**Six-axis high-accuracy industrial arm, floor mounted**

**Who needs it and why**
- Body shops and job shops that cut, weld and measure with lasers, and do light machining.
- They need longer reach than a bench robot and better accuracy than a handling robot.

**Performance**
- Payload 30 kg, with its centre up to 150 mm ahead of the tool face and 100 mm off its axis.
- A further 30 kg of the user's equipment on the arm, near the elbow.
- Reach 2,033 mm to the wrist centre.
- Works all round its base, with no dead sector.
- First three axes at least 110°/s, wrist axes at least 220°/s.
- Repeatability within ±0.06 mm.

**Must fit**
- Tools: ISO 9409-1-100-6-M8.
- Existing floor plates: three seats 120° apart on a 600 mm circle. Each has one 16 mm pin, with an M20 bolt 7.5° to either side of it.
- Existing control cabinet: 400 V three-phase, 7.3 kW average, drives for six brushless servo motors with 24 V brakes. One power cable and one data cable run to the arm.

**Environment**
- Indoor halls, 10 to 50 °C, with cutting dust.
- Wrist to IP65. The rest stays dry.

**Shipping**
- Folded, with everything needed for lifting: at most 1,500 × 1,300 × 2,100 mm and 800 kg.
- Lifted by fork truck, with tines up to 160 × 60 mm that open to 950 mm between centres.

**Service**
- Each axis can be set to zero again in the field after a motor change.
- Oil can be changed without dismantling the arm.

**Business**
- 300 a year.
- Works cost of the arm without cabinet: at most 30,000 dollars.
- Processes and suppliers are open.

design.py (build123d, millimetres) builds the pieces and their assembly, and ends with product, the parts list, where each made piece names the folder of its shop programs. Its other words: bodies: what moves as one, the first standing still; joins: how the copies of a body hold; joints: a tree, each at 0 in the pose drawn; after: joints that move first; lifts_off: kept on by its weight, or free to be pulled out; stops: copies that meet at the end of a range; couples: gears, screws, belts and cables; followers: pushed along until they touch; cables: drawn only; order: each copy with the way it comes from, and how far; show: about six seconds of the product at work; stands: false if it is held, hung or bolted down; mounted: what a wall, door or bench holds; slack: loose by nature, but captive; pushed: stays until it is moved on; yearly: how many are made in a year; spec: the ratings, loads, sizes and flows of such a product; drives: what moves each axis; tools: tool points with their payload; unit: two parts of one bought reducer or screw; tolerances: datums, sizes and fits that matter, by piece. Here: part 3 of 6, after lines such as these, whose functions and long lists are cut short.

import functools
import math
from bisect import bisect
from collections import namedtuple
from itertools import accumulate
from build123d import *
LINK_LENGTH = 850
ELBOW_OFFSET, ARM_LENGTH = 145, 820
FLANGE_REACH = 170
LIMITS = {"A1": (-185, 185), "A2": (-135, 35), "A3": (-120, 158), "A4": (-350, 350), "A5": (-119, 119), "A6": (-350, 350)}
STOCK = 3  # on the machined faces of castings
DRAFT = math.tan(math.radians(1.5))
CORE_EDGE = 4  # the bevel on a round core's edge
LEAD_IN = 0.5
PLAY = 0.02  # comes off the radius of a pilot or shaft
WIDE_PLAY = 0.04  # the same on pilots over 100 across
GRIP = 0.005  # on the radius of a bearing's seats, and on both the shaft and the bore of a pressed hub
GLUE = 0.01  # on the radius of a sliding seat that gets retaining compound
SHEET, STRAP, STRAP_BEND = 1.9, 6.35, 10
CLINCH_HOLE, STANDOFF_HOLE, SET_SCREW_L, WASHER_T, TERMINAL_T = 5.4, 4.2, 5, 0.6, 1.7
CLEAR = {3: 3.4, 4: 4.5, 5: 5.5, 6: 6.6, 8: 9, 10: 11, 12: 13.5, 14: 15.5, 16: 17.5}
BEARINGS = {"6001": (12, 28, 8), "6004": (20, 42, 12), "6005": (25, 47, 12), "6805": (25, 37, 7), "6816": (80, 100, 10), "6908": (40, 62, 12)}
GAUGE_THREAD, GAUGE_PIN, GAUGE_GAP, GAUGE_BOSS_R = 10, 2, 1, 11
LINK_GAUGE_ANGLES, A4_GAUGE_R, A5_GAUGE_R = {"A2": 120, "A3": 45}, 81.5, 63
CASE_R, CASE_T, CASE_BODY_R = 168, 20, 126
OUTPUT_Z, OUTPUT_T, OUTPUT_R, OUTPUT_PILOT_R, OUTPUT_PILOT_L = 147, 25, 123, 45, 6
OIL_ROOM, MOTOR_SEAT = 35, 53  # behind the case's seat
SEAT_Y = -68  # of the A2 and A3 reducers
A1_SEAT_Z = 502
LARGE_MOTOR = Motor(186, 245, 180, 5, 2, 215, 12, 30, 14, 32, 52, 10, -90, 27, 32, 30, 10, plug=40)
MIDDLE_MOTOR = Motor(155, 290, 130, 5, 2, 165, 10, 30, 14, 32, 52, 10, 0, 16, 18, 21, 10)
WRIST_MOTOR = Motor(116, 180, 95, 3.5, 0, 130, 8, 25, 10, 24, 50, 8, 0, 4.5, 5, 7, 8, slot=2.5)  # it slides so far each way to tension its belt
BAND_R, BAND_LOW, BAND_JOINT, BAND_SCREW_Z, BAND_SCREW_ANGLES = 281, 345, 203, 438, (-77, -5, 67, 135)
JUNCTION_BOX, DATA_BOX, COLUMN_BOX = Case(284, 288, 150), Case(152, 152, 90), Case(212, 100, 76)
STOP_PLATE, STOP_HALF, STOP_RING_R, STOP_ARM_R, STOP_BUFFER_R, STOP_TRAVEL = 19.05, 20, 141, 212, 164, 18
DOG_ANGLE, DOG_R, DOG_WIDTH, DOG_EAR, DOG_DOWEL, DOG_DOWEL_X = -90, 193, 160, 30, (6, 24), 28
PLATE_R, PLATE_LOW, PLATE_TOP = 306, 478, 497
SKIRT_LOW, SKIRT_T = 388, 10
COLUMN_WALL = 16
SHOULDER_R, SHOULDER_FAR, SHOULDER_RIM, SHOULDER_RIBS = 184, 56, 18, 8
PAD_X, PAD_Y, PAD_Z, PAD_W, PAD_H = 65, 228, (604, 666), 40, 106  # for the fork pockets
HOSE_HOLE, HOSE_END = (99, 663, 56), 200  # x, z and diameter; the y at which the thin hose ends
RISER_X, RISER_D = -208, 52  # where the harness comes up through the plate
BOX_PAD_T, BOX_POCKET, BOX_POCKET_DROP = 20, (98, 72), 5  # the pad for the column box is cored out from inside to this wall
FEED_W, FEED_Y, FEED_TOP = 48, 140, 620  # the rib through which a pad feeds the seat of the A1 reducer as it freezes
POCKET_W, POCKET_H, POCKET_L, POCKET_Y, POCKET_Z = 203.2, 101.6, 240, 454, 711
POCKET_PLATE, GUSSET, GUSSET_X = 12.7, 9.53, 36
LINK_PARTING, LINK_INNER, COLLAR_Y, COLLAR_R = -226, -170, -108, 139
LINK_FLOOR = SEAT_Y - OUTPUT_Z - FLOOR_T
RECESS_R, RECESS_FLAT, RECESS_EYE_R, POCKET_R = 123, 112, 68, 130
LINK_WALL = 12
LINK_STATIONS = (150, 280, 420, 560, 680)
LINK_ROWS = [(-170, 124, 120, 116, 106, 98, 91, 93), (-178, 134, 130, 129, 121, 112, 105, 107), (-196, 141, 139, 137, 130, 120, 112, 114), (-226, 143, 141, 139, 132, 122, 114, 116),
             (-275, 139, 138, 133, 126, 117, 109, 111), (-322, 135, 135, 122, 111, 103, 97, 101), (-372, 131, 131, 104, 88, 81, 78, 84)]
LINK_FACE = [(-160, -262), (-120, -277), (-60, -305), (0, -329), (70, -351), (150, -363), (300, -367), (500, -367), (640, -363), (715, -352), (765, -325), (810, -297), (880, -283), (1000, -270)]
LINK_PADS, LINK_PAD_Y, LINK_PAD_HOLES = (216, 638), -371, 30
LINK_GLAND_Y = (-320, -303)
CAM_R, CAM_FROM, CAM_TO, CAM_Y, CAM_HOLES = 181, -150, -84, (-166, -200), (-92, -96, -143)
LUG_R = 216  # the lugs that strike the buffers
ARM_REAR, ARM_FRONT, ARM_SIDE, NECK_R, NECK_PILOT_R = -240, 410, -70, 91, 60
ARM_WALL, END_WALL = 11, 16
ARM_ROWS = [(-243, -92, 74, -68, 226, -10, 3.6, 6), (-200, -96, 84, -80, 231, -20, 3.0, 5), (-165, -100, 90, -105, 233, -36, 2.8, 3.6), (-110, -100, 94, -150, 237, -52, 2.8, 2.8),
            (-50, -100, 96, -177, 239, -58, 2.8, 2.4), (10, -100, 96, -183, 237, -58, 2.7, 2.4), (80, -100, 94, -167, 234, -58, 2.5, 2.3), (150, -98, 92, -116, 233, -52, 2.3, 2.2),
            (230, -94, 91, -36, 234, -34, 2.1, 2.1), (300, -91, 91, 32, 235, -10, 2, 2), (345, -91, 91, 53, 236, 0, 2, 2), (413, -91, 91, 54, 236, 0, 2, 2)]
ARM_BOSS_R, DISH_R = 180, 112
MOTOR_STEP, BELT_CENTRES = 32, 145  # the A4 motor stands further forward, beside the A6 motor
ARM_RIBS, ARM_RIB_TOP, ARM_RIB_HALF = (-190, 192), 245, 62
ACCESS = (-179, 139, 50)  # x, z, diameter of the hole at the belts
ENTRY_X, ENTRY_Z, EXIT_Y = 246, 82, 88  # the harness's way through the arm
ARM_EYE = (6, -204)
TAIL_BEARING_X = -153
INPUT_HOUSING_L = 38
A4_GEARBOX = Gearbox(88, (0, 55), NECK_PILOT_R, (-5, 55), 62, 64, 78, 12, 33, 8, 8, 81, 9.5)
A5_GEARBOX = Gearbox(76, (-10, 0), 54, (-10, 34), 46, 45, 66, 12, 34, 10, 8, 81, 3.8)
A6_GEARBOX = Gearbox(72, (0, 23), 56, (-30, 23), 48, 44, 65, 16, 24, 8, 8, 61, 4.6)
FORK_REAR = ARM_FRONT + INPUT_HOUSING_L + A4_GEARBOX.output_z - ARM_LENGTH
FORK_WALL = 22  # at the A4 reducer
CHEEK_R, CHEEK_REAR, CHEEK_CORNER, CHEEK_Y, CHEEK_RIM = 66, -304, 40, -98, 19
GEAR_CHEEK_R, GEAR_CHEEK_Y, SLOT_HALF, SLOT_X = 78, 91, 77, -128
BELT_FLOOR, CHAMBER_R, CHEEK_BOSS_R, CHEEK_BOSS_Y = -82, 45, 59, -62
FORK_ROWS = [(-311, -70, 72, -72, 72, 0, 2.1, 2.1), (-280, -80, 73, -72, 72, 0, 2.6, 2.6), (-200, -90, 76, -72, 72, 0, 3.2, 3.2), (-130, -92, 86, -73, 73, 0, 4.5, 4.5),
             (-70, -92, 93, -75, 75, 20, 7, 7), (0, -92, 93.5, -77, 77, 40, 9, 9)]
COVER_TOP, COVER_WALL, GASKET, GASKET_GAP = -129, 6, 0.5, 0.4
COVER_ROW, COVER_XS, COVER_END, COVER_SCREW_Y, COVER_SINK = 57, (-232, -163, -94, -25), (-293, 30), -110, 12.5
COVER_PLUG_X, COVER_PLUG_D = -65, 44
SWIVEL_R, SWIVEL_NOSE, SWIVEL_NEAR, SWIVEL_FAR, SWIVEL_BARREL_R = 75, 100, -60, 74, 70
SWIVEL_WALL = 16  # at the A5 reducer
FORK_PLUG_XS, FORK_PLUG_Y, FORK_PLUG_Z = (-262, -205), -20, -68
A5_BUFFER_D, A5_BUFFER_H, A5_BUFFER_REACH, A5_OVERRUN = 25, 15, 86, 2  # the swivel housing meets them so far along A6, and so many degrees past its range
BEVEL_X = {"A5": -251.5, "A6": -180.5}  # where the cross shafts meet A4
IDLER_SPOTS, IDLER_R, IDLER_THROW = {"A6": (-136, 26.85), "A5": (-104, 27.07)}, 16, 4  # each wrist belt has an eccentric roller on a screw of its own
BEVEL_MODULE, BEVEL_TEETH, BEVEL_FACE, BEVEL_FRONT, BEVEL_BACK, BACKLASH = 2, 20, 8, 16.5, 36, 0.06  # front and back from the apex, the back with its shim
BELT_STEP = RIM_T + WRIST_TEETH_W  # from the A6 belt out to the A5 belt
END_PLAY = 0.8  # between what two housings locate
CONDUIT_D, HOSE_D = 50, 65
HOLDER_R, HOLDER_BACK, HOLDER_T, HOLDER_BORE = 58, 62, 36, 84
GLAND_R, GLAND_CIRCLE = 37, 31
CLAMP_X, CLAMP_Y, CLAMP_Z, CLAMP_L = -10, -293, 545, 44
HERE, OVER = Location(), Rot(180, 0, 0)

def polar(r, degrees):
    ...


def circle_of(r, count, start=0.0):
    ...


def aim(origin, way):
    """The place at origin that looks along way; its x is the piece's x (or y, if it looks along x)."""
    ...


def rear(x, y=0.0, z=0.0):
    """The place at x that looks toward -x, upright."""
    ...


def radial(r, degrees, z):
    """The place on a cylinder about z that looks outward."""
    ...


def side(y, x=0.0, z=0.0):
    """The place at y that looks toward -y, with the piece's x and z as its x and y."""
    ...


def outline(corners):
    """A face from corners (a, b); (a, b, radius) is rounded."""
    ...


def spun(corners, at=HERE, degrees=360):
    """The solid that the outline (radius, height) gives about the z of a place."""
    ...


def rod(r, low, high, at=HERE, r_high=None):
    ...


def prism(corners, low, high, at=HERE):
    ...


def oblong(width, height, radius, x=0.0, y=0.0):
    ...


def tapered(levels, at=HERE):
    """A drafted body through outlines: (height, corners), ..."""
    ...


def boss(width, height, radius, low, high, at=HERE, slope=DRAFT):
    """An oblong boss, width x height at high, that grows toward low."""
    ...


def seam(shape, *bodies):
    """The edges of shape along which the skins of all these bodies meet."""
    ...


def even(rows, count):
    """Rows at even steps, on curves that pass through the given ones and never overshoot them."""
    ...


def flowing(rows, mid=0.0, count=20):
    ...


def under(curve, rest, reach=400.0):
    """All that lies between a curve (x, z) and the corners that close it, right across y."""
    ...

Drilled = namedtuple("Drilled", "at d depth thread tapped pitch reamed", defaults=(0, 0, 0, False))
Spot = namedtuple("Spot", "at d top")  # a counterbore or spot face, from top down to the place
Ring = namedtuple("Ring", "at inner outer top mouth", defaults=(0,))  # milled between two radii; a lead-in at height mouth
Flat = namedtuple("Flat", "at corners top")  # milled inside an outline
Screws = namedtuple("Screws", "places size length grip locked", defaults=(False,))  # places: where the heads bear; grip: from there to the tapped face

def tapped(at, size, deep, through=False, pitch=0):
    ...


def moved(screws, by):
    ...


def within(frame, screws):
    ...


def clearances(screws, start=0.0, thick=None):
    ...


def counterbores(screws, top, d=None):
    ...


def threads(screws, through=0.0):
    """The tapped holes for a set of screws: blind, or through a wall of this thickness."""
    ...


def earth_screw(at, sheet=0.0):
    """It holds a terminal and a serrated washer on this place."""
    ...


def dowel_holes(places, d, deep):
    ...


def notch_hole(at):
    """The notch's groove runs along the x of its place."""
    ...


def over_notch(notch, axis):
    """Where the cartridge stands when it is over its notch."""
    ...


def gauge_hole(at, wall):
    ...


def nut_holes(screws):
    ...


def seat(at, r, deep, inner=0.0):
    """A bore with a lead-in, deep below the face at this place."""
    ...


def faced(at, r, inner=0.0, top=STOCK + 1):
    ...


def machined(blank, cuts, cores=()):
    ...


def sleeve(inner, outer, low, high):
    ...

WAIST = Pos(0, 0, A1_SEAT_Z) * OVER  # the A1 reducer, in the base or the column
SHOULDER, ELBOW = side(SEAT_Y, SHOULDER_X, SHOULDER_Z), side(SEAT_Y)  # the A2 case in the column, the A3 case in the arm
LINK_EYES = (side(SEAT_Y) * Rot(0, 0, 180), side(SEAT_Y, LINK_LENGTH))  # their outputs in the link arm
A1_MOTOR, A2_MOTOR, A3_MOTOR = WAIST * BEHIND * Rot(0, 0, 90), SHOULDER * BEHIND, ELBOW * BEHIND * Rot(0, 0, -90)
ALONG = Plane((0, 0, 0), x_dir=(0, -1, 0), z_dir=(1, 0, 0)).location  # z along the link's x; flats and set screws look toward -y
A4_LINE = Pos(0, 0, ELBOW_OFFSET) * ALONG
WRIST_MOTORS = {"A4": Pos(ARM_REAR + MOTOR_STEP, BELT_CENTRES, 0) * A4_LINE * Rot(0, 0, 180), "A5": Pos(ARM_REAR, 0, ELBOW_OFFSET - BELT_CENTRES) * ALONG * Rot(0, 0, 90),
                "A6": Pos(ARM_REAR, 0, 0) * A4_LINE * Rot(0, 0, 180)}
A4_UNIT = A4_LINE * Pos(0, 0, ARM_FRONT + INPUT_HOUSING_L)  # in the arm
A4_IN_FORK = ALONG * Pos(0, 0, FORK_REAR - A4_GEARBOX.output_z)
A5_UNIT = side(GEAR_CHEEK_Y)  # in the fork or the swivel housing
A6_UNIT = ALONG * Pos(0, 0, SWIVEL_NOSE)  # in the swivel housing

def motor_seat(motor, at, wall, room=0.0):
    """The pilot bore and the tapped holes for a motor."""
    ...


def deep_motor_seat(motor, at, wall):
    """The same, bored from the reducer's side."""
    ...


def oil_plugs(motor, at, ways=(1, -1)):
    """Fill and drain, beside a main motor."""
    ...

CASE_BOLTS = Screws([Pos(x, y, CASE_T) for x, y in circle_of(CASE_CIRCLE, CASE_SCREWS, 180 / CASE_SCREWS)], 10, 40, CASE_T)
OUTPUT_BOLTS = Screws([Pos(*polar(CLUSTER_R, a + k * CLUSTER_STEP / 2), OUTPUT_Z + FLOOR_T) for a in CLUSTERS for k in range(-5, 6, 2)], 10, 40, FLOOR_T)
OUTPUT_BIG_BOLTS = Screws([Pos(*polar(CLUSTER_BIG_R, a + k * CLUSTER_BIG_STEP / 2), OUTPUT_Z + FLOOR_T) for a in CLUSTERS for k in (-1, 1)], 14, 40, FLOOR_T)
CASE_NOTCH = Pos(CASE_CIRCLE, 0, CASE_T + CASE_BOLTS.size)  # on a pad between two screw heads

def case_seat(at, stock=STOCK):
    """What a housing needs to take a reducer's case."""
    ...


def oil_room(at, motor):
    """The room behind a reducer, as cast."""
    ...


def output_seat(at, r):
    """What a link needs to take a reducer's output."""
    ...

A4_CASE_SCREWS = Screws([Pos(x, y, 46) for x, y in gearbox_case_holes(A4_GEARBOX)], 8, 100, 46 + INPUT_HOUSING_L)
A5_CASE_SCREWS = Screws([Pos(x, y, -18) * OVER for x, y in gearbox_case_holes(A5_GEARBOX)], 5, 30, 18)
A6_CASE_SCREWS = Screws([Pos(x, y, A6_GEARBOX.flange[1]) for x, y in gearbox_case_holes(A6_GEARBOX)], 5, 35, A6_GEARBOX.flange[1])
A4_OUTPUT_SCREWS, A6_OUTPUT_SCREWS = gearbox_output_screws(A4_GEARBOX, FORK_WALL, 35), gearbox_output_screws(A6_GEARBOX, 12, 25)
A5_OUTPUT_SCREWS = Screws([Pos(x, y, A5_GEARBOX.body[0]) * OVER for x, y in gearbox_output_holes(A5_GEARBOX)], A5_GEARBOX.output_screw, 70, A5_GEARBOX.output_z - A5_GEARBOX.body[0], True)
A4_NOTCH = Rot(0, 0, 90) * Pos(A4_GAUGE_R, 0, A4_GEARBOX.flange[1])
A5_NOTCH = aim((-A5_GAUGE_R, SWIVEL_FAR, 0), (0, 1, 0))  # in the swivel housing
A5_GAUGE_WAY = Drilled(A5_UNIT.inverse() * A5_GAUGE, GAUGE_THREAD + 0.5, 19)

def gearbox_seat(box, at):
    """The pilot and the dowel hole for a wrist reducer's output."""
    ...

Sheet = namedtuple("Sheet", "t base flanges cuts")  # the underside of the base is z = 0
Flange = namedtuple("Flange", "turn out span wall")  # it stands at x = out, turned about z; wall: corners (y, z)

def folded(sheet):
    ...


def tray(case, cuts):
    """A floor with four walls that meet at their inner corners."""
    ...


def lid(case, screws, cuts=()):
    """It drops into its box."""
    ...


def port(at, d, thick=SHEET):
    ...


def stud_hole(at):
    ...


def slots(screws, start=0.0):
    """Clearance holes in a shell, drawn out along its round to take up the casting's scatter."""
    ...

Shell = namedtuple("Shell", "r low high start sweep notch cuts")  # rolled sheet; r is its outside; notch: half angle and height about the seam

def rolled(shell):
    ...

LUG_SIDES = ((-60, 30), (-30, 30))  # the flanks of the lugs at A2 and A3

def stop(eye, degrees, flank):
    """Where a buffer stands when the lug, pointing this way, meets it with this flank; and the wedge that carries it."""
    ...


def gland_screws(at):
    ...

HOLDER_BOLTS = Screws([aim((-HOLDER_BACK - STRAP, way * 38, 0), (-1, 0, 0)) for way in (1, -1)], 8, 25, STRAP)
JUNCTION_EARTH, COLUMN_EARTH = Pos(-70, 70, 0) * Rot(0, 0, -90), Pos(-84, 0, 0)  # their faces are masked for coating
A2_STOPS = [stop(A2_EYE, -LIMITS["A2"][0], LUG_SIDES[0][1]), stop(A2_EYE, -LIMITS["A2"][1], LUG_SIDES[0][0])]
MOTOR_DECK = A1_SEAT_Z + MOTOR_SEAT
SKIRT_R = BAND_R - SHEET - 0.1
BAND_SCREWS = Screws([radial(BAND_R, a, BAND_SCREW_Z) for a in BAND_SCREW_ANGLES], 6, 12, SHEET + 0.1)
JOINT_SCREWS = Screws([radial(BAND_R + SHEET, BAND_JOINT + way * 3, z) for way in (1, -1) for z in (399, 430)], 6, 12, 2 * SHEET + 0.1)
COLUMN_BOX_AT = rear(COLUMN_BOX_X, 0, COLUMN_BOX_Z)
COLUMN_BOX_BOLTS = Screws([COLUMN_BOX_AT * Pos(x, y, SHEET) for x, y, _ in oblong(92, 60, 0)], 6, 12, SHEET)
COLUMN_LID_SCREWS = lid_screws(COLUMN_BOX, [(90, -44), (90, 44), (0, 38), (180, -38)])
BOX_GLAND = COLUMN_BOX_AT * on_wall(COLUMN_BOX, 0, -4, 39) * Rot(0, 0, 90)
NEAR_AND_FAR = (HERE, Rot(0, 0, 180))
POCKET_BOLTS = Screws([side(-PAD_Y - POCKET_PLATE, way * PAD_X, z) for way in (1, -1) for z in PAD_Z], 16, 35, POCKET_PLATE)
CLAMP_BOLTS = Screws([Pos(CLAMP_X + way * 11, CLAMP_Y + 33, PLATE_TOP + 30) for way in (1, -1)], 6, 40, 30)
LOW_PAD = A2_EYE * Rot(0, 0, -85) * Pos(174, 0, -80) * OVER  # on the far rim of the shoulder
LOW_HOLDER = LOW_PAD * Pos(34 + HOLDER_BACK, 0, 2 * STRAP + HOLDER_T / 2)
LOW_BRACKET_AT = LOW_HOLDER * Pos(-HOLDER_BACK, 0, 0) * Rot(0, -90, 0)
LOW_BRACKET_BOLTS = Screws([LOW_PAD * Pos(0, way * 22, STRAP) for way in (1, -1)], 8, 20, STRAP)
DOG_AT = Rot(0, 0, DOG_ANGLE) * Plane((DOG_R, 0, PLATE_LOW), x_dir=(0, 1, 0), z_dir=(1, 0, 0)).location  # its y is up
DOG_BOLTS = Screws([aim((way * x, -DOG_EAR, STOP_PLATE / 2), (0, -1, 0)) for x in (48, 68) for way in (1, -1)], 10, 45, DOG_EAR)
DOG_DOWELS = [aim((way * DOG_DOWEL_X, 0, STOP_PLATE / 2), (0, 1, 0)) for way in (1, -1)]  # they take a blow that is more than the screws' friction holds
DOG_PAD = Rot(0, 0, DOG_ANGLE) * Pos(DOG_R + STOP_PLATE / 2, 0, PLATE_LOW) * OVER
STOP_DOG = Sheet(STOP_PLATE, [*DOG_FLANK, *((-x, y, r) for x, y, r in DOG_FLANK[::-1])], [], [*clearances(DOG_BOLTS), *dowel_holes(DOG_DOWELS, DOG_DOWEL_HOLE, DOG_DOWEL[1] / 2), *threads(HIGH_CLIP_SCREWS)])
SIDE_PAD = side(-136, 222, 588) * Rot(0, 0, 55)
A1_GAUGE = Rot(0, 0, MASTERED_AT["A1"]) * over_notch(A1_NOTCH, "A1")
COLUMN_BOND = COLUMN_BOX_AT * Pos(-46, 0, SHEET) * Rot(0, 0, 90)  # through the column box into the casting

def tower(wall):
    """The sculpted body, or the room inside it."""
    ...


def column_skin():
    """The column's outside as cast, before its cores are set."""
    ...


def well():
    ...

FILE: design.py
@functools.cache
def column_cores():
    """Under the plate, inside the tower, and behind the A2 reducer."""
    deck, wall = MOTOR_DECK + STOCK, COLUMN_WALL
    with BuildPart() as below:
        add(spun([(0, SKIRT_LOW - 40), (SKIRT_R - SKIRT_T - 2, SKIRT_LOW - 40), (SKIRT_R - SKIRT_T - 4, PLATE_LOW - CORE_EDGE), (SKIRT_R - SKIRT_T - 4 - CORE_EDGE, PLATE_LOW),
                  (CASE_R + 8, PLATE_LOW), (CASE_R + 6, A1_SEAT_Z - STOCK), (0, A1_SEAT_Z - STOCK)]))
        add(oil_room(WAIST, MIDDLE_MOTOR))
        add(boss(STOP_PLATE + 6, DOG_WIDTH + 6, 6, -1, STOCK, DOG_PAD, 0.3), mode=Mode.SUBTRACT)
    with BuildPart() as inside:
        add(tower(wall))
        add(prism(well(), MOTOR_DECK - 10, 1000))
        add(spun([(0, 400), (CASE_R + 22, 400), (CASE_R + 18, A1_SEAT_Z + 8), (CASE_R + 10, A1_SEAT_Z + 26), (CASE_R - 2, A1_SEAT_Z + 33), (146, A1_SEAT_Z + 35), (132, MOTOR_DECK - 3), (0, MOTOR_DECK - 3)]), mode=Mode.SUBTRACT)
        add(boss(190, 156, 30, MOTOR_DECK - 10, deck, Pos(-16, 0, 0), 0.3), mode=Mode.SUBTRACT)
        add(spun([(0, -300), (SHOULDER_R + 4, -300), (SHOULDER_R - 1, -14), (SHOULDER_R + 15, -10), (SHOULDER_R + 66, 140), (0, 140)], SHOULDER), mode=Mode.SUBTRACT)
        add(boss(FEED_W, PAD_Y - FEED_Y, 12, PLATE_LOW, FEED_TOP, Pos(-PAD_X, (PAD_Y + FEED_Y) / 2, 0), 0.05), mode=Mode.SUBTRACT)
        add(boss(*BOX_POCKET, 10, -2 * BOX_PAD_T, -BOX_PAD_T, COLUMN_BOX_AT * Pos(0, -BOX_POCKET_DROP, 0), 0.5))
        add(rod(RISER_D / 2, PLATE_LOW - 1, PLATE_TOP + 50, Pos(RISER_X, 0, 0)))
        add(rod(CONDUIT_D / 2, -50, 1, COLUMN_BOX_AT))
        add(rod(HOSE_HOLE[2] / 2, -190, 190, side(0, *HOSE_HOLE[:2])))
    return below.part, inside.part, oil_room(SHOULDER, LARGE_MOTOR)


# the screw holes of the A2 reducer that miss the ribs are vented into the dish, and clamp the casting on the mill
VENTS = [Drilled(SHOULDER * at * Pos(0, 0, -CASE_T), 5.5, 38) for k, at in enumerate(CASE_BOLTS.places) if k % 3 != 1]
COLUMN_PLUGS = [*(at * Pos(way * 30, 0, 0) for at in oil_plugs(MIDDLE_MOTOR, A1_MOTOR, (1,)) for way in (1, -1)), *oil_plugs(LARGE_MOTOR, A2_MOTOR)]


def column_cuts():
    wall = MOTOR_SEAT - OIL_ROOM
    cuts = [*case_seat(WAIST), *case_seat(SHOULDER), *VENTS, *deep_motor_seat(MIDDLE_MOTOR, A1_MOTOR, wall), *motor_seat(LARGE_MOTOR, A2_MOTOR, wall), faced(A2_MOTOR * OVER, 126, 80),
            Flat(Pos(-16, 0, MOTOR_DECK), oblong(200, 166, 26), STOCK + 1), *(tapped(at, 16, wall, True, 1.5) for at in COLUMN_PLUGS),
            *threads(CLAMP_BOLTS), Flat(DOG_PAD, oblong(STOP_PLATE + 14, DOG_WIDTH + 14, 8), STOCK + 1), *threads(moved(DOG_BOLTS, DOG_AT), PLATE_TOP - PLATE_LOW),
            *dowel_holes([DOG_AT * at * OVER for at in DOG_DOWELS], DOG_DOWEL[0], DOG_DOWEL[1] / 2), gauge_hole(A1_GAUGE, 18), *threads(earth_screw(COLUMN_BOND, SHEET)),
            Flat(LOW_PAD, oblong(28, 74, 9), STOCK + 1), *threads(LOW_BRACKET_BOLTS), *(tapped(SIDE_PAD * Pos(way * 18, 0, 0), 8, 12) for way in (1, -1)),
            *threads(BAND_SCREWS, SKIRT_T + 4), *threads(JOINT_SCREWS, SKIRT_T + 4), *threads(COLUMN_BOX_BOLTS), *(tapped(at, 8, 18) for at, _ in A2_STOPS)]
    for turn in NEAR_AND_FAR:
        cuts += [*(Flat(turn * side(-PAD_Y, way * PAD_X, sum(PAD_Z) / 2), oblong(PAD_W + 4, PAD_H + 4, 10), STOCK + 1) for way in (1, -1)), *threads(moved(POCKET_BOLTS, turn))]
    return cuts


def make_column():
    return machined(column_skin(), column_cuts(), column_cores())


BAND = Shell(BAND_R, BAND_LOW, PLATE_LOW, BAND_JOINT + 0.2, 359.6, None, [*slots(BAND_SCREWS), *slots(JOINT_SCREWS, SHEET)])
BAND_STRAP = Shell(BAND_R + SHEET, 368, 452, BAND_JOINT - 6, 12, None, clearances(JOINT_SCREWS, 0, SHEET))
COLUMN_CASE = tray(COLUMN_BOX, [*clearances(within(COLUMN_BOX_AT, COLUMN_BOX_BOLTS)), *clearances(COLUMN_LID_SCREWS, 0, SHEET), port(Pos(0, 0, SHEET), CONDUIT_D + 4), stud_hole(COLUMN_EARTH),
                                *clearances(within(COLUMN_BOX_AT, earth_screw(COLUMN_BOND, SHEET)), WASHER_T + TERMINAL_T), port(COLUMN_BOX_AT.inverse() * BOX_GLAND, CONDUIT_D + 1), *nut_holes(within(COLUMN_BOX_AT, gland_screws(BOX_GLAND)))])
COLUMN_LID = lid(COLUMN_BOX, COLUMN_LID_SCREWS)


def low_bracket():
    """From the shoulder's far rim to the lower hose holder."""
    out, root, half = 2 * STRAP + HOLDER_T / 2, STRAP + STRAP_BEND, 50
    return Sheet(STRAP, [(root - out, -half), (HOLDER_T / 2, -half, 4), (HOLDER_T / 2, half, 4), (root - out, half)], [Flange(180, out, (-34, 34), [(-34, root), (34, root), (34, 45, 9), (-34, 45, 9)])],
                 [*clearances(within(LOW_BRACKET_AT, LOW_BRACKET_BOLTS)), *clearances(within(LOW_BRACKET_AT, moved(HOLDER_BOLTS, LOW_HOLDER)))])


POCKET_SIDE, POCKET_LOW = POCKET_Y - POCKET_W / 2, POCKET_Z - POCKET_H / 2
POCKET_WALL = 6.35
POCKET_PLATE_AT = side(-PAD_Y, 0, sum(PAD_Z) / 2)
POCKET_FACE = Sheet(POCKET_PLATE, oblong(2 * PAD_X + 44, PAD_H + 10, 8), [], clearances(within(POCKET_PLATE_AT, POCKET_BOLTS)))
POCKET_GUSSET = Sheet(GUSSET, [(PAD_Y + POCKET_PLATE, 592), (PAD_Y + POCKET_PLATE + 20, 592), (POCKET_Y, POCKET_LOW - 16), (POCKET_Y, POCKET_LOW), (POCKET_SIDE + 14, POCKET_LOW), (POCKET_SIDE + 14, POCKET_LOW - 4),
                               (POCKET_SIDE - 4, POCKET_LOW - 4), (POCKET_SIDE - 4, POCKET_LOW + 14), (POCKET_SIDE, POCKET_LOW + 14), (POCKET_SIDE, POCKET_Z + 24), (PAD_Y + POCKET_PLATE, 688)], [], [])
CLAMP_AT = aim((CLAMP_X, CLAMP_Y, CLAMP_Z), (1, 0, 0))  # its x is the column's y
CLAMP_OUTLINE = [(-35, PLATE_TOP - CLAMP_Z, 2), (40, PLATE_TOP - CLAMP_Z, 2), (40, 35, 2), (-35, 35, 34)]
CLAMP_GLAND = Pos(0, 0, -CLAMP_L / 2) * Rot(0, 0, 45) * OVER
CLAMP_CUTS = [*threads(gland_screws(CLAMP_GLAND)), seat(Pos(0, 0, CLAMP_L / 2), CONDUIT_D / 2 + 0.25, CLAMP_L + 0.5), *counterbores(within(CLAMP_AT, CLAMP_BOLTS), 54), *clearances(within(CLAMP_AT, CLAMP_BOLTS))]


def make_stop_dog():
    return folded(STOP_DOG)


def make_band():
    return rolled(BAND)


def make_band_strap():
    return rolled(BAND_STRAP)


def make_column_box():
    return folded(COLUMN_CASE)


def make_column_lid():
    return folded(COLUMN_LID)


def make_low_bracket():
    return folded(low_bracket())


@functools.cache
def make_pocket_tube():
    """Box section 8 x 4 x 1/4 inch, along x."""
    with BuildPart() as tube:
        with BuildSketch(Plane.YZ):
            RectangleRounded(POCKET_W, POCKET_H, 2 * POCKET_WALL)
            RectangleRounded(POCKET_W - 2 * POCKET_WALL, POCKET_H - 2 * POCKET_WALL, POCKET_WALL, mode=Mode.SUBTRACT)
        extrude(amount=POCKET_L / 2, both=True)
    return tube.part


@functools.cache
def make_pocket_plate():
    return folded(POCKET_FACE)


@functools.cache
def make_pocket_gusset():
    return folded(POCKET_GUSSET)


def make_conduit_clamp():
    """The conduit runs along z."""
    return machined(prism(CLAMP_OUTLINE, -CLAMP_L / 2, CLAMP_L / 2), CLAMP_CUTS)


# ================================================================ link arm
def link_plan(y, r2, r3, *halves):
    """The link arm's outline at y: two eyes and the waisted flanks between them."""
    lean2, lean3 = math.degrees(math.asin((r2 - halves[0]) / 110)), math.degrees(math.asin((r3 - halves[-1]) / 130))
    edges = []
    ends = [(polar(r2, 90 - lean2), polar(1, -lean2)), ((LINK_LENGTH + polar(r3, 90 + lean3)[0], polar(r3, 90 + lean3)[1]), polar(1, lean3))]
    for way in (1, -1):
        points = [Vector(u, y, way * v) for u, v in (ends[0][0], *zip(LINK_STATIONS, halves), ends[1][0])]
        edges.append(Edge.make_spline(points, [Vector(t[0], 0, way * t[1]) for _, t in ends], parameters=[0, *LINK_STATIONS, LINK_LENGTH - 20], scale=False))
    for ((u, v), _), tip in zip(ends, (-r2, LINK_LENGTH + r3)):
        edges.append(Edge.make_three_point_arc((u, y, v), (tip, y, 0), (u, y, -v)))
    return Wire(edges)


def link_section(u, near, far, half, top_half):
    return (Plane((u, 0, 0), x_dir=(0, 1, 0), z_dir=(1, 0, 0)).location * outline([(far, -half + 4, 24), (far, half - 4, 24), (far - 0.5 * (far - near), half, 60), (near, top_half, 14), (near, -top_half, 14),
                                                                                  (far - 0.5 * (far - near), -half, 60)])).outer_wire()


LINK_GLANDS = [aim((RECESS_FLAT, LINK_GLAND_Y[0], 0), (-1, 0, 0)) * Rot(0, 0, 90), aim((LINK_LENGTH - RECESS_FLAT, LINK_GLAND_Y[1], 0), (1, 0, 0)) * Rot(0, 0, 90)]
LINK_GAUGES = {axis: side(SEAT_Y, u) * Rot(0, 0, LINK_GAUGE_ANGLES[axis]) * over_notch(CASE_NOTCH, axis) for axis, u in (("A2", 0), ("A3", LINK_LENGTH))}
GAUGE_BOSS_T = 14
LINK_EARTH = aim((RECESS_FLAT, LINK_GLAND_Y[0], 44), (-1, 0, 0))  # beside the gland


def gauge_ear(reach):
    """An ear round a cartridge, which reaches back so far along -x."""
    return [(-reach, -GAUGE_BOSS_R - 5), (GAUGE_BOSS_R, 1 - GAUGE_BOSS_R, 9), (GAUGE_BOSS_R, GAUGE_BOSS_R - 1, 9), (-reach, GAUGE_BOSS_R + 5)]


@functools.cache
def link_skin():
    """The link arm's outside as cast, before its recesses are cored."""
    beam = Solid.make_loft([link_plan(*row) for row in even(LINK_ROWS, 12)])
    beyond = Rot(-90, 0, 0) * under(LINK_FACE, [(LINK_FACE[-1][0], -450), (LINK_FACE[0][0], -450)])
    seat_y = -SEAT_Y + OUTPUT_Z - STOCK
    with BuildPart() as link:
        add(beam)
        add(beyond, mode=Mode.SUBTRACT)
        fillet(seam(link.part, beam, beyond), 5)
        for u, way, (low, high) in ((0, 1, LUG_SIDES[0]), (LINK_LENGTH, -1, LUG_SIDES[1])):
            add(spun([(0, -COLLAR_Y), (COLLAR_R - 2, -COLLAR_Y, 3), (COLLAR_R + 0.5, 212), (0, 212)], side(0, u)))
            add(boss(LUG_R - 100, high - low, 8, 180, -COLLAR_Y + 2, side(0, u + way * (LUG_R + 100) / 2, (low + high) / 2)))
            add(boss(LUG_R - 164, high - low - 34, 10, 100, -LINK_INNER - 2, side(0, u + way * (LUG_R + 132) / 2, (low + high) / 2), 0.05), mode=Mode.SUBTRACT)
        cam = [(130, -CAM_Y[0] - 2), (CAM_R - 1, -CAM_Y[0], 3), (CAM_R, -CAM_Y[1], 5), (130, -CAM_Y[1] + 24)]
        add(spun(cam, side(0) * Rot(0, 0, CAM_FROM), CAM_TO - CAM_FROM))
        add(tapered([(190, oblong(46, 50, 14, 139)), (226, oblong(50, 54, 16, 139)), (250, oblong(26, 40, 10, 124))], side(0, LINK_LENGTH)))  # the boss at the eye's crown
        add([prism(gauge_ear(22), -GAUGE_BOSS_T, 0, at) for at in LINK_GAUGES.values()])
        for u in LINK_PADS:
            add(boss(38, 76, 12, 355, -LINK_PAD_Y + STOCK, side(0, u), 0.1))
        for u in (0, LINK_LENGTH):  # pockets for the reducers, with stock on the seat
            add(spun([(0, 100), (POCKET_R + 3, 100), (POCKET_R, seat_y, 3), (OUTPUT_PILOT_R - STOCK, seat_y),
                      (OUTPUT_PILOT_R - STOCK - 0.4, seat_y + 11, 1), (0, seat_y + 11)], side(0, u)), mode=Mode.SUBTRACT)
    return link.part


@functools.cache
def link_cores():
    """Both recesses, and the hollow that joins them."""
    far, near, floor = LINK_INNER - LINK_WALL, LINK_FACE[6][1] + LINK_WALL, -LINK_FLOOR + 1.5
    rows = [(146, near + 6, far, 122, 90), (280, near + 1, far, 116, 79), (420, near, far, 107, 72), (560, near + 2, far, 99, 69), (704, near + 13, far, 101, 77)]
    with BuildPart() as core:
        add(Solid.make_loft([link_section(*row) for row in rows]))
        fillet([e for e in core.edges() if e.bounding_box().size.X < 0.01], 10)
        for u in LINK_PADS:  # metal for the pads' threads
            add(boss(30, 60, 12, 360, 346, side(0, u), 0.5), mode=Mode.SUBTRACT)
        for u, gland in zip((0, LINK_LENGTH), LINK_GLANDS):
            recess = spun([(0, floor - 2), (RECESS_EYE_R - 2, floor - 2), (RECESS_EYE_R, floor), (RECESS_R, floor, 1), (RECESS_R + 2, 400), (0, 400)], side(0, u))
            add(recess - bulkhead(gland))
            add(rod(CONDUIT_D / 2 + 1, -45, 5, gland))
    return (core.part,)


def bulkhead(gland):
    """The flat wall on which a conduit's gland stands."""
    x = gland.position.X
    way = 1 if x < LINK_LENGTH / 2 else -1
    return prism([(x, -420), (x + 30 * way, -420), (x + 30 * way, LINK_FLOOR + 5), (x, LINK_FLOOR + 5)], -80, 80)


def link_cuts():
    cuts = [*(gauge_hole(at * Pos(0, 0, -GAUGE_BOSS_T) * OVER, GAUGE_BOSS_T) for at in LINK_GAUGES.values()), *threads(earth_screw(LINK_EARTH)),
            *(tapped(side(0) * radial(CAM_R, a, -sum(CAM_Y) / 2), 5, 10) for a in CAM_HOLES), tapped(aim((LINK_LENGTH + 163, -208, 0), (1, 0, 0)), 10, 16)]
    for eye, gland in zip(LINK_EYES, LINK_GLANDS):
        cuts += [*output_seat(eye, OUTPUT_R + 3), *counterbores(moved(OUTPUT_BOLTS, eye), STOCK), *counterbores(moved(OUTPUT_BIG_BOLTS, eye), STOCK), *threads(gland_screws(gland))]
    for u in LINK_PADS:
        cuts += [Flat(side(LINK_PAD_Y, u), oblong(44, 82, 12), STOCK + 1), *(tapped(side(LINK_PAD_Y, u, way * LINK_PAD_HOLES / 2), 8, 14) for way in (1, -1))]
    return cuts


def make_link():
    return machined(link_skin(), link_cuts(), link_cores())


# ================================================================ arm
A3_STOPS = [stop(side(0), LIMITS["A3"][0] + 180, LUG_SIDES[1][0]), stop(side(0), LIMITS["A3"][1] + 180, LUG_SIDES[1][1])]
ARM_FLANK = ARM_SIDE - 1  # the machined seats on the arm's flat side
ENTRY, EXIT = side(ARM_FLANK, ENTRY_X, ENTRY_Z) * Rot(0, 0, 90), aim((ENTRY_X, EXIT_Y, ENTRY_Z), (0, 1, 0))
ACCESS_AT, GAUGE_NOOK = side(ARM_FLANK, *ACCESS[:2]), side(-58) * Rot(0, 0, 128) * Pos(ARM_BOSS_R + 8, 0, 0)
HIGH_HOLDER = side(-203, 355, ELBOW_OFFSET)
HIGH_BRACKET_AT = Pos(HIGH_HOLDER.position) * Pos(-HOLDER_BACK - STRAP, 0, 0) * ALONG
HIGH_BRACKET_BOLTS = Screws([side(ARM_FLANK - STRAP, 320, ELBOW_OFFSET + way * 26) for way in (1, -1)], 8, 20, STRAP)
AIR_ELBOWS = [aim((HIGH_HOLDER.position.X - HOLDER_BACK, y, ELBOW_OFFSET + z), (1, 0, 0)) for y, z in ((-136, 36), (-108, 32))]
ARM_PLUGS = oil_plugs(MIDDLE_MOTOR, A3_MOTOR)


def wing(wall):
    """What carries the A4 motor beside the arm's body, or the room in it."""
    # x, far, bottom, top, fullness
    rows = [(ARM_REAR + MOTOR_STEP + (END_WALL if wall else -STOCK), 212, 78, 214, 7), (-165, 208, 80, 218, 5.5), (-110, 182, 88, 224, 3.6), (-40, 132, 100, 226, 2.6), (40, 84, 110, 205, 2.2)]
    return Pos(0, 50, 0) * flowing([(x, wall - 60, far - 50 - 1.15 * wall, low + wall, high - wall, 0, n, n) for x, far, low, high, n in rows[: 4 if wall else 5]], ELBOW_OFFSET, 10)


def arm_flank(inset):
    """All that lies beyond the arm's flat right side, which ramps out to the round neck."""
    y = ARM_SIDE + inset
    plan = lambda y: [(-300, y), (342 + inset, y, 40), (385 + inset, y - 28), (385 + inset, -200), (-300, -200)]
    return Solid.make_loft([(Pos(0, 0, z) * outline(plan(y + abs(z - ELBOW_OFFSET) * DRAFT * 0.7 - STOCK))).outer_wire() for z in (-260, ELBOW_OFFSET, 260)], ruled=True)


@functools.cache
def arm_skin():
    """The arm's outside as cast, before its cores are set."""
    deck = -MOTOR_SEAT - STOCK
    with BuildPart() as arm:
        add(flowing(ARM_ROWS, ELBOW_OFFSET, 24))
        add(arm_flank(0), mode=Mode.SUBTRACT)
        add(wing(0))
        add(spun([(0, STOCK + 2.5), (ARM_BOSS_R - 3, STOCK + 2.5), (ARM_BOSS_R, -4, 4), (ARM_BOSS_R - 3, -32, 6), (140, -42), (DISH_R + 12, deck - 6), (0, deck - 6)], ELBOW))
        add(prism([(-44, -168), (-10, -222, 12), (22, -222, 12), (56, -168)], 40, 64, side(0)))  # the lifting eye
        add(rod(GLAND_R + 8, -50, STOCK, EXIT, GLAND_R + 2))
        for _, wedge in A3_STOPS:
            add(wedge)
        for x in ARM_RIBS:
            add(boss(22, 2 * ARM_RIB_HALF, 6, 205, ARM_RIB_TOP + STOCK, Pos(x, 0, 0), 0.1))
    return arm.part

@functools.cache
def arm_cores():
    """The long hollow, the room behind the A3 reducer, and the dish for the A3 motor."""
    wall, deck, start, end = ARM_WALL, -MOTOR_SEAT - STOCK, ARM_REAR + END_WALL, ARM_FRONT - 30
    rows = [(x, near + wall, far - wall, low + 1.25 * wall, high - wall, keel * 0.9, above, below) for x, near, far, low, high, keel, above, below in ARM_ROWS]
    with BuildPart() as hollow:
        add(flowing([(start, *rows[0][1:]), *rows[1:-1], (end, *rows[-1][1:])], ELBOW_OFFSET, 24))
        add(wing(wall))
        add(arm_flank(wall + 1), mode=Mode.SUBTRACT)
        add(spun([(0, 20), (ARM_BOSS_R - 4, 20), (ARM_BOSS_R - 6, -34, 6), (146, -36), (138, -44), (DISH_R + 12, -MOTOR_SEAT), (DISH_R + 12, -200), (0, -200)], ELBOW), mode=Mode.SUBTRACT)
        add(prism(oblong(110, 100, 10, 0, 200), 32, 90, side(0)), mode=Mode.SUBTRACT)  # feeds the reducer's seat from the crown as it freezes
        add(prism(oblong(200, 150, 0, 0, -28), TAIL_BEARING_X - STOCK, TAIL_BEARING_X + 16, A4_LINE), mode=Mode.SUBTRACT)
        add([rod(27, -18, 30, GAUGE_NOOK), rod(GLAND_R + 4, -24, 30, ENTRY), rod(GLAND_R + 4, -34, 30, EXIT)], mode=Mode.SUBTRACT)
        add([rod(12, -34, 0, at) for at in HIGH_BRACKET_BOLTS.places], mode=Mode.SUBTRACT)
        add([rod(27, TAIL_BEARING_X - 10, TAIL_BEARING_X + 20, A4_LINE), rod(NECK_PILOT_R - STOCK, end - 5, ARM_FRONT + 50, A4_LINE), rod(CONDUIT_D / 2 + 1, -EXIT_Y + ARM_FLANK - 8, 8, ENTRY)])
        add([rod(WRIST_MOTOR.pilot / 2 - STOCK + WRIST_MOTOR.slot * (axis != "A6"), -40, END_WALL + 5, at) for axis, at in WRIST_MOTORS.items()])
    dish = spun([(0, deck), (DISH_R - 1, deck, 2), (DISH_R + 2, -190), (0, -190)], ELBOW)
    return hollow.part, oil_room(ELBOW, MIDDLE_MOTOR), dish


def arm_cuts():
    tail, front, wall = A4_LINE * Pos(0, 0, TAIL_BEARING_X) * OVER, A4_LINE * Pos(0, 0, ARM_FRONT), MOTOR_SEAT - OIL_ROOM
    cuts = [*case_seat(ELBOW, STOCK + 2.5), *motor_seat(MIDDLE_MOTOR, A3_MOTOR, wall), faced(A3_MOTOR * OVER, DISH_R - 3.5, 56), *(tapped(at, 16, wall, True, 1.5) for at in ARM_PLUGS),
            Flat(rear(ARM_REAR, 0, 80), oblong(190, 330, 10), STOCK + 1), Flat(rear(ARM_REAR + MOTOR_STEP, BELT_CENTRES + 7, ELBOW_OFFSET), oblong(132, 150, 8), STOCK + 1),
            *(cut for axis, at in WRIST_MOTORS.items() for cut in motor_seat(WRIST_MOTOR, at, END_WALL, WRIST_MOTOR.slot * (axis != "A6"))), faced(tail, 35, 18), seat(tail, BEARINGS["6908"][1] / 2 + GLUE, BEARINGS["6908"][2], 14),
            faced(front, NECK_R + 3, 44), seat(front, NECK_PILOT_R, 7, 44), *threads(moved(A4_CASE_SCREWS, A4_UNIT)),
            faced(ACCESS_AT, ACCESS[2] / 2 + 4), seat(ACCESS_AT, ACCESS[2] / 2, 22), Flat(GAUGE_NOOK, oblong(30, 30, 8), 17),
            faced(ENTRY, GLAND_R + 1, 20), faced(EXIT, GLAND_R + 5, 20), *threads(gland_screws(ENTRY)), *threads(gland_screws(EXIT)),
            Flat(side(ARM_FLANK, 311, ELBOW_OFFSET), oblong(52, 100, 8), STOCK + 1), *threads(HIGH_BRACKET_BOLTS), Drilled(side(-64, *ARM_EYE), 13.5, 25), *(tapped(at, 8, 18) for at, _ in A3_STOPS)]
    for x in ARM_RIBS:
        cuts += [Flat(Pos(x, 0, ARM_RIB_TOP), oblong(28, 2 * ARM_RIB_HALF + 6, 8), STOCK + 1), *(tapped(Pos(x, way * 50, ARM_RIB_TOP), 8, 12) for way in (1, -1))]
    return cuts


def make_arm():
    return machined(arm_skin(), arm_cuts(), arm_cores())


def high_bracket():
    """From the arm's side to the upper hose holder."""
    out, root = ARM_FLANK - HIGH_HOLDER.position.Y, STRAP + STRAP_BEND
    base = [(root - out, -46), (-52, -46), (-30, -HOLDER_R), (HOLDER_T / 2, -HOLDER_R, 4), (HOLDER_T / 2, HOLDER_R, 4), (-30, HOLDER_R), (-52, 46), (root - out, 46)]
    bolts = [within(HIGH_BRACKET_AT, screws) for screws in (HIGH_BRACKET_BOLTS, moved(HOLDER_BOLTS, HIGH_HOLDER))]
    return Sheet(STRAP, base, [Flange(180, out, (-46, 46), [(-46, root), (46, root), (46, 48, 9), (-46, 48, 9)])],
                 [*clearances(bolts[0]), *clearances(bolts[1]), *(tapped(HIGH_BRACKET_AT.inverse() * at, 12, STRAP, True) for at in AIR_ELBOWS)])


def make_high_bracket():
    return folded(high_bracket())


# ================================================================ wrist castings
ACROSS = side(0)  # z runs along A5 toward the belts
CROSS = {axis: side(0, x) for axis, x in BEVEL_X.items()}
CARTRIDGE_R, CARTRIDGE_FLANGE, CARTRIDGE_FLANGE_T, CARTRIDGE_EAR = 22.5, (56, 92, 27), 8, 38.5  # the ears reach past pulley and belt, so a cartridge goes in complete
CARTRIDGE_SCREWS = Screws([Pos(0, way * CARTRIDGE_EAR, -BELT_FLOOR) for way in (1, -1)], 4, 16, CARTRIDGE_FLANGE_T, True)
CAP_R, CAP_T, CAP_AT = 57, 6, ALONG * Pos(0, 0, SLOT_X)
CAP_SCREWS = Screws([Pos(x, y, 0) for x, y in circle_of(52, 4, 45)], 5, 16, CAP_T)
TRUNNION_R, TRUNNION_FACE, TRUNNION_BEARING = BEARINGS["6816"][0] / 2, 56, 66
TRUNNION_SCREWS = Screws([Pos(x, y, TRUNNION_FACE + 10) for x, y in circle_of(33, 6)], 5, 20, 10, True)
PILOT_RING, PILOT_RING_Z, SEAL_Z = (2 * CARTRIDGE_R - 3, 2), 50, 62  # on and in the cartridges and the trunnion; they keep the grease from the belts
SEAL_TRACK = (SEAL_Z - 10, SEAL_Z + 2)  # on the cross shafts and the hollow shaft: hardened and plunge ground for the lip, to DIN 3760
COVER_SCREWS = Screws([side(COVER_SCREW_Y, x, way * z) for x, z in (*((x, COVER_ROW) for x in COVER_XS), COVER_END, polar(COVER_ROW, 60)) for way in (1, -1)] + [side(COVER_SCREW_Y, COVER_ROW)],
                      5, 25, CHEEK_Y - COVER_SCREW_Y)
COVER_PLUG_AT, COVER_PLUG_BOSS, COVER_PLUG_MOUTH = side(COVER_TOP + 3, COVER_PLUG_X), 8, 1.5
COVER_THREAD_AT = COVER_PLUG_AT * Pos(0, 0, -COVER_PLUG_MOUTH)
IDLERS = {axis: side(BELT_FLOOR - k * BELT_STEP, *spot) for k, (axis, spot) in enumerate(IDLER_SPOTS.items())}  # that of A5 stands on a spacer
IDLER_SCREWS = {axis: Screws([IDLERS[axis] * Pos(-IDLER_THROW, 0, BELT_STEP)], 6, length, k * BELT_STEP, True) for axis, k, length in (("A6", 1, 30), ("A5", 2, 50))}
IDLER_FOOT, IDLER_WALL = IDLERS["A5"] * Pos(-IDLER_THROW, 0, -BELT_STEP), 16
A4_GAUGE = A4_IN_FORK * over_notch(A4_NOTCH, "A4")
FORK_PLUGS = [Pos(x, FORK_PLUG_Y, FORK_PLUG_Z) * OVER for x in FORK_PLUG_XS]
A5_BUFFERS = [Rot(0, way * (LIMITS["A5"][1] + A5_OVERRUN), 0) * aim((A5_BUFFER_REACH, 0, -way * (SWIVEL_R + A5_BUFFER_H)), (0, 0, way)) for way in (1, -1)]
A5_BEARING_X = BEVEL_X["A5"] - BEVEL_BACK - BEARINGS["6004"][2]
SWIVEL_PLUG = aim((-60, -30, 0), (-1, 0, 0))


def cheek_outline(inset=0.0):
    """The belt cheek and its cover, seen along A5."""
    r = CHEEK_R - inset
    return [(CHEEK_REAR + inset, -r, max(CHEEK_CORNER - inset, 38)), (r, -r, r - 0.5), (r, r, r - 0.5), (CHEEK_REAR + inset, r, max(CHEEK_CORNER - inset, 38))]


def cartridge_outline(play=0.0):
    """A cartridge's flange, or the pocket that takes it."""
    width, length, corner = CARTRIDGE_FLANGE
    return oblong(width + 2 * play, length + 2 * play, corner + play)


@functools.cache
def fork_skin():
    """The fork's outside as cast, before its core is set."""
    slot = lambda x, half: [(x, -half, 14), (200, -half), (200, half), (x, half, 14)]
    with BuildPart() as fork:
        add(flowing(FORK_ROWS, 0, 14))
        add(spun([(0, 50), (GEAR_CHEEK_R, 50), (GEAR_CHEEK_R, GEAR_CHEEK_Y + STOCK, 2), (0, GEAR_CHEEK_Y + STOCK)], aim((0, 0, 0), (0, 1, 0))))
        add(prism(cheek_outline(), 30, -CHEEK_Y + STOCK, ACROSS))
        add(tapered([(-90, slot(SLOT_X - 22, SLOT_HALF + 2)), (-60, slot(SLOT_X + 1.5, SLOT_HALF + 1.3)), (0, slot(SLOT_X + STOCK, SLOT_HALF)), (60, slot(SLOT_X + 1.5, SLOT_HALF + 1.3)), (90, slot(SLOT_X - 22, SLOT_HALF + 2))]), mode=Mode.SUBTRACT)
        add(spun([(0, -CHEEK_BOSS_Y - 1.2), (CHEEK_BOSS_R - 1, -CHEEK_BOSS_Y, 1.5), (CHEEK_BOSS_R, 84), (0, 84)], ACROSS))
        add(spun([(0, -IDLER_WALL), (10, -IDLER_WALL, 2), (12, 0), (0, 0)], IDLER_FOOT))
        add(prism(gauge_ear(16), -GAUGE_BOSS_T - STOCK, 0, A4_GAUGE))
    return fork.part


def fork_cores():
    """The chamber of the mitre gears."""
    floor = FORK_REAR + FORK_WALL + 2
    return (spun([(0, FORK_REAR - 30), (15, FORK_REAR - 30), (15, floor), (CHAMBER_R - 2, floor, 2), (CHAMBER_R - 2, SLOT_X + 50), (0, SLOT_X + 50)], ALONG),)


def fork_cuts():
    near, floor, bearing = side(CHEEK_Y), side(BELT_FLOOR), ALONG * Pos(0, 0, FORK_REAR + FORK_WALL)
    through = A4_OUTPUT_SCREWS._replace(places=[A4_IN_FORK * at * Pos(0, 0, -FORK_WALL) * OVER for at in A4_OUTPUT_SCREWS.places])
    cuts = [faced(ALONG * Pos(0, 0, FORK_REAR) * OVER, 96), *gearbox_seat(A4_GEARBOX, A4_IN_FORK), *clearances(through), Ring(ALONG * Pos(0, 0, FORK_REAR + 11) * OVER, 0, 18, 9),
            *threads(IDLER_SCREWS["A6"]), *threads(IDLER_SCREWS["A5"], IDLER_WALL), *(cut for at in FORK_PLUGS for cut in (Spot(at, 23, 6), Drilled(at, 14.5, 37, 16, 15, 1.5))),
            gauge_hole(A4_GAUGE * Pos(0, 0, -GAUGE_BOSS_T) * OVER, GAUGE_BOSS_T), gauge_hole(aim((-A5_GAUGE_R, GEAR_CHEEK_Y, 0), (0, 1, 0)), GEAR_CHEEK_Y - SLOT_HALF),
            faced(bearing, 24), seat(bearing, BEARINGS["6004"][1] / 2 + GLUE, FORK_REAR + FORK_WALL - A5_BEARING_X), *counterbores(moved(A4_OUTPUT_SCREWS, A4_IN_FORK), 3),
            Ring(CAP_AT * Pos(0, 0, -CAP_T), 30, CAP_R + 0.5, CAP_T + STOCK + 1), seat(CAP_AT * Pos(0, 0, -CAP_T), CHAMBER_R + 1, 7, 30), *threads(moved(CAP_SCREWS, CAP_AT)),
            Flat(near, cheek_outline(-4), STOCK + 1), Flat(floor, cheek_outline(CHEEK_RIM - 2), BELT_FLOOR - CHEEK_Y + 1), *threads(COVER_SCREWS),
            seat(near, BEARINGS["6816"][1] / 2 + GLUE, END_PLAY - CHEEK_Y - TRUNNION_BEARING), Ring(side(CHEEK_BOSS_Y + 2), 0, TRUNNION_R + 7, 7),
            faced(A5_UNIT * OVER, GEAR_CHEEK_R + 2), seat(A5_UNIT * OVER, A5_GEARBOX.body_r, GEAR_CHEEK_Y - SLOT_HALF + 1), *threads(moved(A5_CASE_SCREWS, A5_UNIT), GEAR_CHEEK_Y - SLOT_HALF)]
    for at in CROSS.values():
        face = at * Pos(0, 0, -BELT_FLOOR - CARTRIDGE_FLANGE_T)
        cuts += [Flat(face, cartridge_outline(0.5), CARTRIDGE_FLANGE_T + 1), seat(face, CARTRIDGE_R, 40), *threads(moved(CARTRIDGE_SCREWS, at))]
    return cuts


def make_fork():
    return machined(fork_skin(), fork_cuts(), fork_cores())


@functools.cache
def swivel_skin():
    """The swivel housing's outside as cast; x runs along A6."""
    with BuildPart() as swivel:
        add(spun([(0, -SWIVEL_R), (SWIVEL_R, -SWIVEL_R, SWIVEL_R - 6), (SWIVEL_R, SWIVEL_NOSE + STOCK), (0, SWIVEL_NOSE + STOCK)], ALONG * Rot(0, 0, 180)))
        add(spun([(0, -5), (SWIVEL_BARREL_R + 2, -5), (SWIVEL_BARREL_R, SWIVEL_FAR, 3), (0, SWIVEL_FAR)], aim((0, 0, 0), (0, 1, 0))))
        floor, pocket = GEAR_CHEEK_Y - A5_GEARBOX.output_z + STOCK, A5_GEARBOX.body_r - 1
        add(spun([(0, floor), (pocket - 1, floor, 4), (pocket, 80), (0, 80)], aim((0, 0, 0), (0, 1, 0))), mode=Mode.SUBTRACT)
        add(spun([(0, -SWIVEL_NEAR), (CHEEK_BOSS_R + 3, -SWIVEL_NEAR - 1.2), (CHEEK_R + 4, 80), (0, 80)], ACROSS), mode=Mode.SUBTRACT)
    return swivel.part


def swivel_cores():
    r, far = A6_GEARBOX.body_r - STOCK, GEAR_CHEEK_Y - A5_GEARBOX.output_z - SWIVEL_WALL - 2
    with BuildPart() as room:
        add(spun([(0, -r), (r, -r, r - 6), (r, SWIVEL_NOSE + 60), (0, SWIVEL_NOSE + 60)], ALONG))
        add([prism([(-70, far), (58, far), (72, r + 1), (-70, r + 1)], -60, 60), prism([(-70, -44), (60, -44), (70, -r - 1), (-70, -r - 1)], -60, 60)], mode=Mode.SUBTRACT)
    return (room.part,)


def swivel_cuts():
    far, near, nose = A5_UNIT * Pos(0, 0, A5_GEARBOX.output_z) * OVER, ACROSS * Pos(0, 0, TRUNNION_FACE), A6_UNIT
    return [faced(nose, SWIVEL_R + 2, 40), seat(nose, A6_GEARBOX.body_r, 1 - A6_GEARBOX.body[0], 40), *threads(moved(A6_CASE_SCREWS, nose)),
            Ring(far, 0, A5_GEARBOX.body_r + 2, 31), *gearbox_seat(A5_GEARBOX, A5_UNIT), *threads(moved(A5_OUTPUT_SCREWS, A5_UNIT), SWIVEL_WALL + 2), Drilled(far * Pos(0, 0, -3.5), 16, SWIVEL_WALL),
            Ring(near, 0, TRUNNION_R + 0.3, 5), seat(near, CARTRIDGE_R, 13), *threads(moved(TRUNNION_SCREWS, ACROSS), 14), notch_hole(A5_NOTCH),
            Spot(SWIVEL_PLUG, 23, 16), tapped(SWIVEL_PLUG, 16, 26, True, 1.5)]


def make_swivel():
    return machined(swivel_skin(), swivel_cuts(), swivel_cores())


def cover_dome(wall, inset):
    """The belt cover's crown, or the room under it."""
    with BuildPart() as dome:
        add(tapered([(-CHEEK_Y - STOCK - bool(wall), cheek_outline(inset - 0.1)), (-COVER_TOP - wall, cheek_outline(inset + 0.7))], ACROSS))
        fillet(dome.faces().sort_by(Axis.Y)[0].edges(), 3 if wall else 17)
    return dome.part


@functools.cache
def cover_casting():
    with BuildPart() as cover:
        add(cover_dome(0, 0))
        add(cover_dome(COVER_WALL, CHEEK_RIM - 2), mode=Mode.SUBTRACT)
        add(spun([(0, -COVER_PLUG_BOSS), (20, -COVER_PLUG_BOSS, 2), (21, -1), (0, -1)], COVER_PLUG_AT))
    return cover.part


def cover_cuts():
    return [Flat(side(CHEEK_Y - GASKET_GAP) * OVER, cheek_outline(-4), STOCK + 1), *counterbores(COVER_SCREWS, COVER_SCREW_Y - COVER_TOP + 1, COVER_SINK), *clearances(COVER_SCREWS),
            faced(COVER_PLUG_AT, COVER_PLUG_D / 2 + 0.5), Ring(COVER_PLUG_AT * Pos(0, 0, -13), 0, 14.25, 14), faced(COVER_THREAD_AT, 15.25, top=2),
            tapped(COVER_THREAD_AT, 30, COVER_PLUG_BOSS - COVER_PLUG_MOUTH, True, 1.5)]


def make_belt_cover():
    return machined(cover_casting(), cover_cuts())


COVER_GASKET = Sheet(GASKET, cheek_outline(0.5), [], [Flat(Pos(0, 0, -1), cheek_outline(CHEEK_RIM - 2), 2), *(Spot(Pos(at.position.X, at.position.Z, -1), CLEAR[5], 2) for at in COVER_SCREWS.places)])


def make_cover_gasket():
    return folded(COVER_GASKET)


def make_plug_gasket():
    return sleeve(15.25, 21, 0, GASKET)


# ================================================================ turned pieces of the arm and the wrist
C = LEAD_IN
INPUT_HOUSING = [(50, -INPUT_HOUSING_L - 6, C), (NECK_PILOT_R - WIDE_PLAY, -INPUT_HOUSING_L - 6, C), (NECK_PILOT_R - WIDE_PLAY, -INPUT_HOUSING_L), (NECK_R, -INPUT_HOUSING_L, 1), (NECK_R, 0, 1), (NECK_PILOT_R, 0, C),
                 (NECK_PILOT_R, -5.5), (31, -5.5, 1), (31, -14), (26, -14), (26, -22), (50, -22)]
INPUT_HOUSING_CUTS = clearances(A4_CASE_SCREWS, 46)
GEAR_COVER = [(0, -29), (55, -29, 4), (55, -18), (A5_GEARBOX.flange_r, -18, 1.5), (A5_GEARBOX.flange_r, -10, C), (46, -10, C), (46, -24), (0, -24)]
GEAR_COVER_PLUG = Pos(0, -20, -29) * OVER
GEAR_COVER_CUTS = [*clearances(A5_CASE_SCREWS, 0, 8), A5_GAUGE_WAY._replace(depth=8.5), tapped(GEAR_COVER_PLUG, 10, 5, True, 1)]
CAP_BEARING = BEVEL_X["A6"] + BEVEL_BACK - SLOT_X
SEAT_6001, SEAT_6805 = (BEARINGS[size][1] / 2 - GRIP for size in ("6001", "6805"))
CAP_SEAT, SLIDING_6005 = (BEARINGS[size][1] / 2 + GLUE for size in ("6001", "6005"))
FORK_CAP = [(CAP_SEAT, CAP_BEARING, C), (20, CAP_BEARING, C), (20, -CAP_T - 6), (CHAMBER_R + 1 - PLAY, -CAP_T - 6, C), (CHAMBER_R + 1 - PLAY, -CAP_T), (CAP_R, -CAP_T, C), (CAP_R, 0, 1), (40, 0), (15, 15), (0, 15),
            (0, -5), (11.5, -5), (11.5, CAP_BEARING + 8), (CAP_SEAT, CAP_BEARING + 8)]
FORK_CAP_CUTS = [*clearances(CAP_SCREWS), *(cut for at in A5_BUFFERS for cut in (Spot(CAP_AT.inverse() * at, A5_BUFFER_D + 0.5, 5), tapped(CAP_AT.inverse() * at, 6, 13.5)))]
CARTRIDGE_BLANK_R = CARTRIDGE_FLANGE[1] / 2 + 1
CARTRIDGE = [(SEAT_6001, BEVEL_BACK, C), (CARTRIDGE_R - PLAY, BEVEL_BACK, 1), (CARTRIDGE_R - PLAY, -BELT_FLOOR - CARTRIDGE_FLANGE_T), (CARTRIDGE_BLANK_R, -BELT_FLOOR - CARTRIDGE_FLANGE_T, C), (CARTRIDGE_BLANK_R, -BELT_FLOOR, C),
             (SEAT_6001, -BELT_FLOOR, C), (SEAT_6001, -BELT_FLOOR - 8), (12, -BELT_FLOOR - 8), (12, BEVEL_BACK + 8), (SEAT_6001, BEVEL_BACK + 8)]
CARTRIDGE_CUTS = clearances(CARTRIDGE_SCREWS)
HOLLOW_BEARINGS = (BEVEL_BACK, 66)  # a 6805, and the 6005 that bears the pull of both wrist belts
HOLLOW_SHOULDER, RELIEF_R, RELIEF_Z = HOLLOW_BEARINGS[1] + BEARINGS["6005"][2], 21, HOLLOW_BEARINGS[1] - 1
TRUNNION = [(SEAT_6805, BEVEL_BACK, C), (CARTRIDGE_R - PLAY, BEVEL_BACK, 1), (CARTRIDGE_R - PLAY, TRUNNION_FACE), (TRUNNION_R + GRIP, TRUNNION_FACE, C), (TRUNNION_R + GRIP, TRUNNION_BEARING + 10), (TRUNNION_R + 3, TRUNNION_BEARING + 10),
            (TRUNNION_R + 3, 79, C), (SLIDING_6005, 79, C), (SLIDING_6005, HOLLOW_BEARINGS[1]), (RELIEF_R, HOLLOW_BEARINGS[1]), (RELIEF_R, RELIEF_Z), (16.5, RELIEF_Z), (16.5, BEVEL_BACK + 7), (SEAT_6805, BEVEL_BACK + 7)]
TRUNNION_CUTS = [*counterbores(TRUNNION_SCREWS, 14), *clearances(TRUNNION_SCREWS)]
FLANGE_Z = FLANGE_REACH - SWIVEL_NOSE
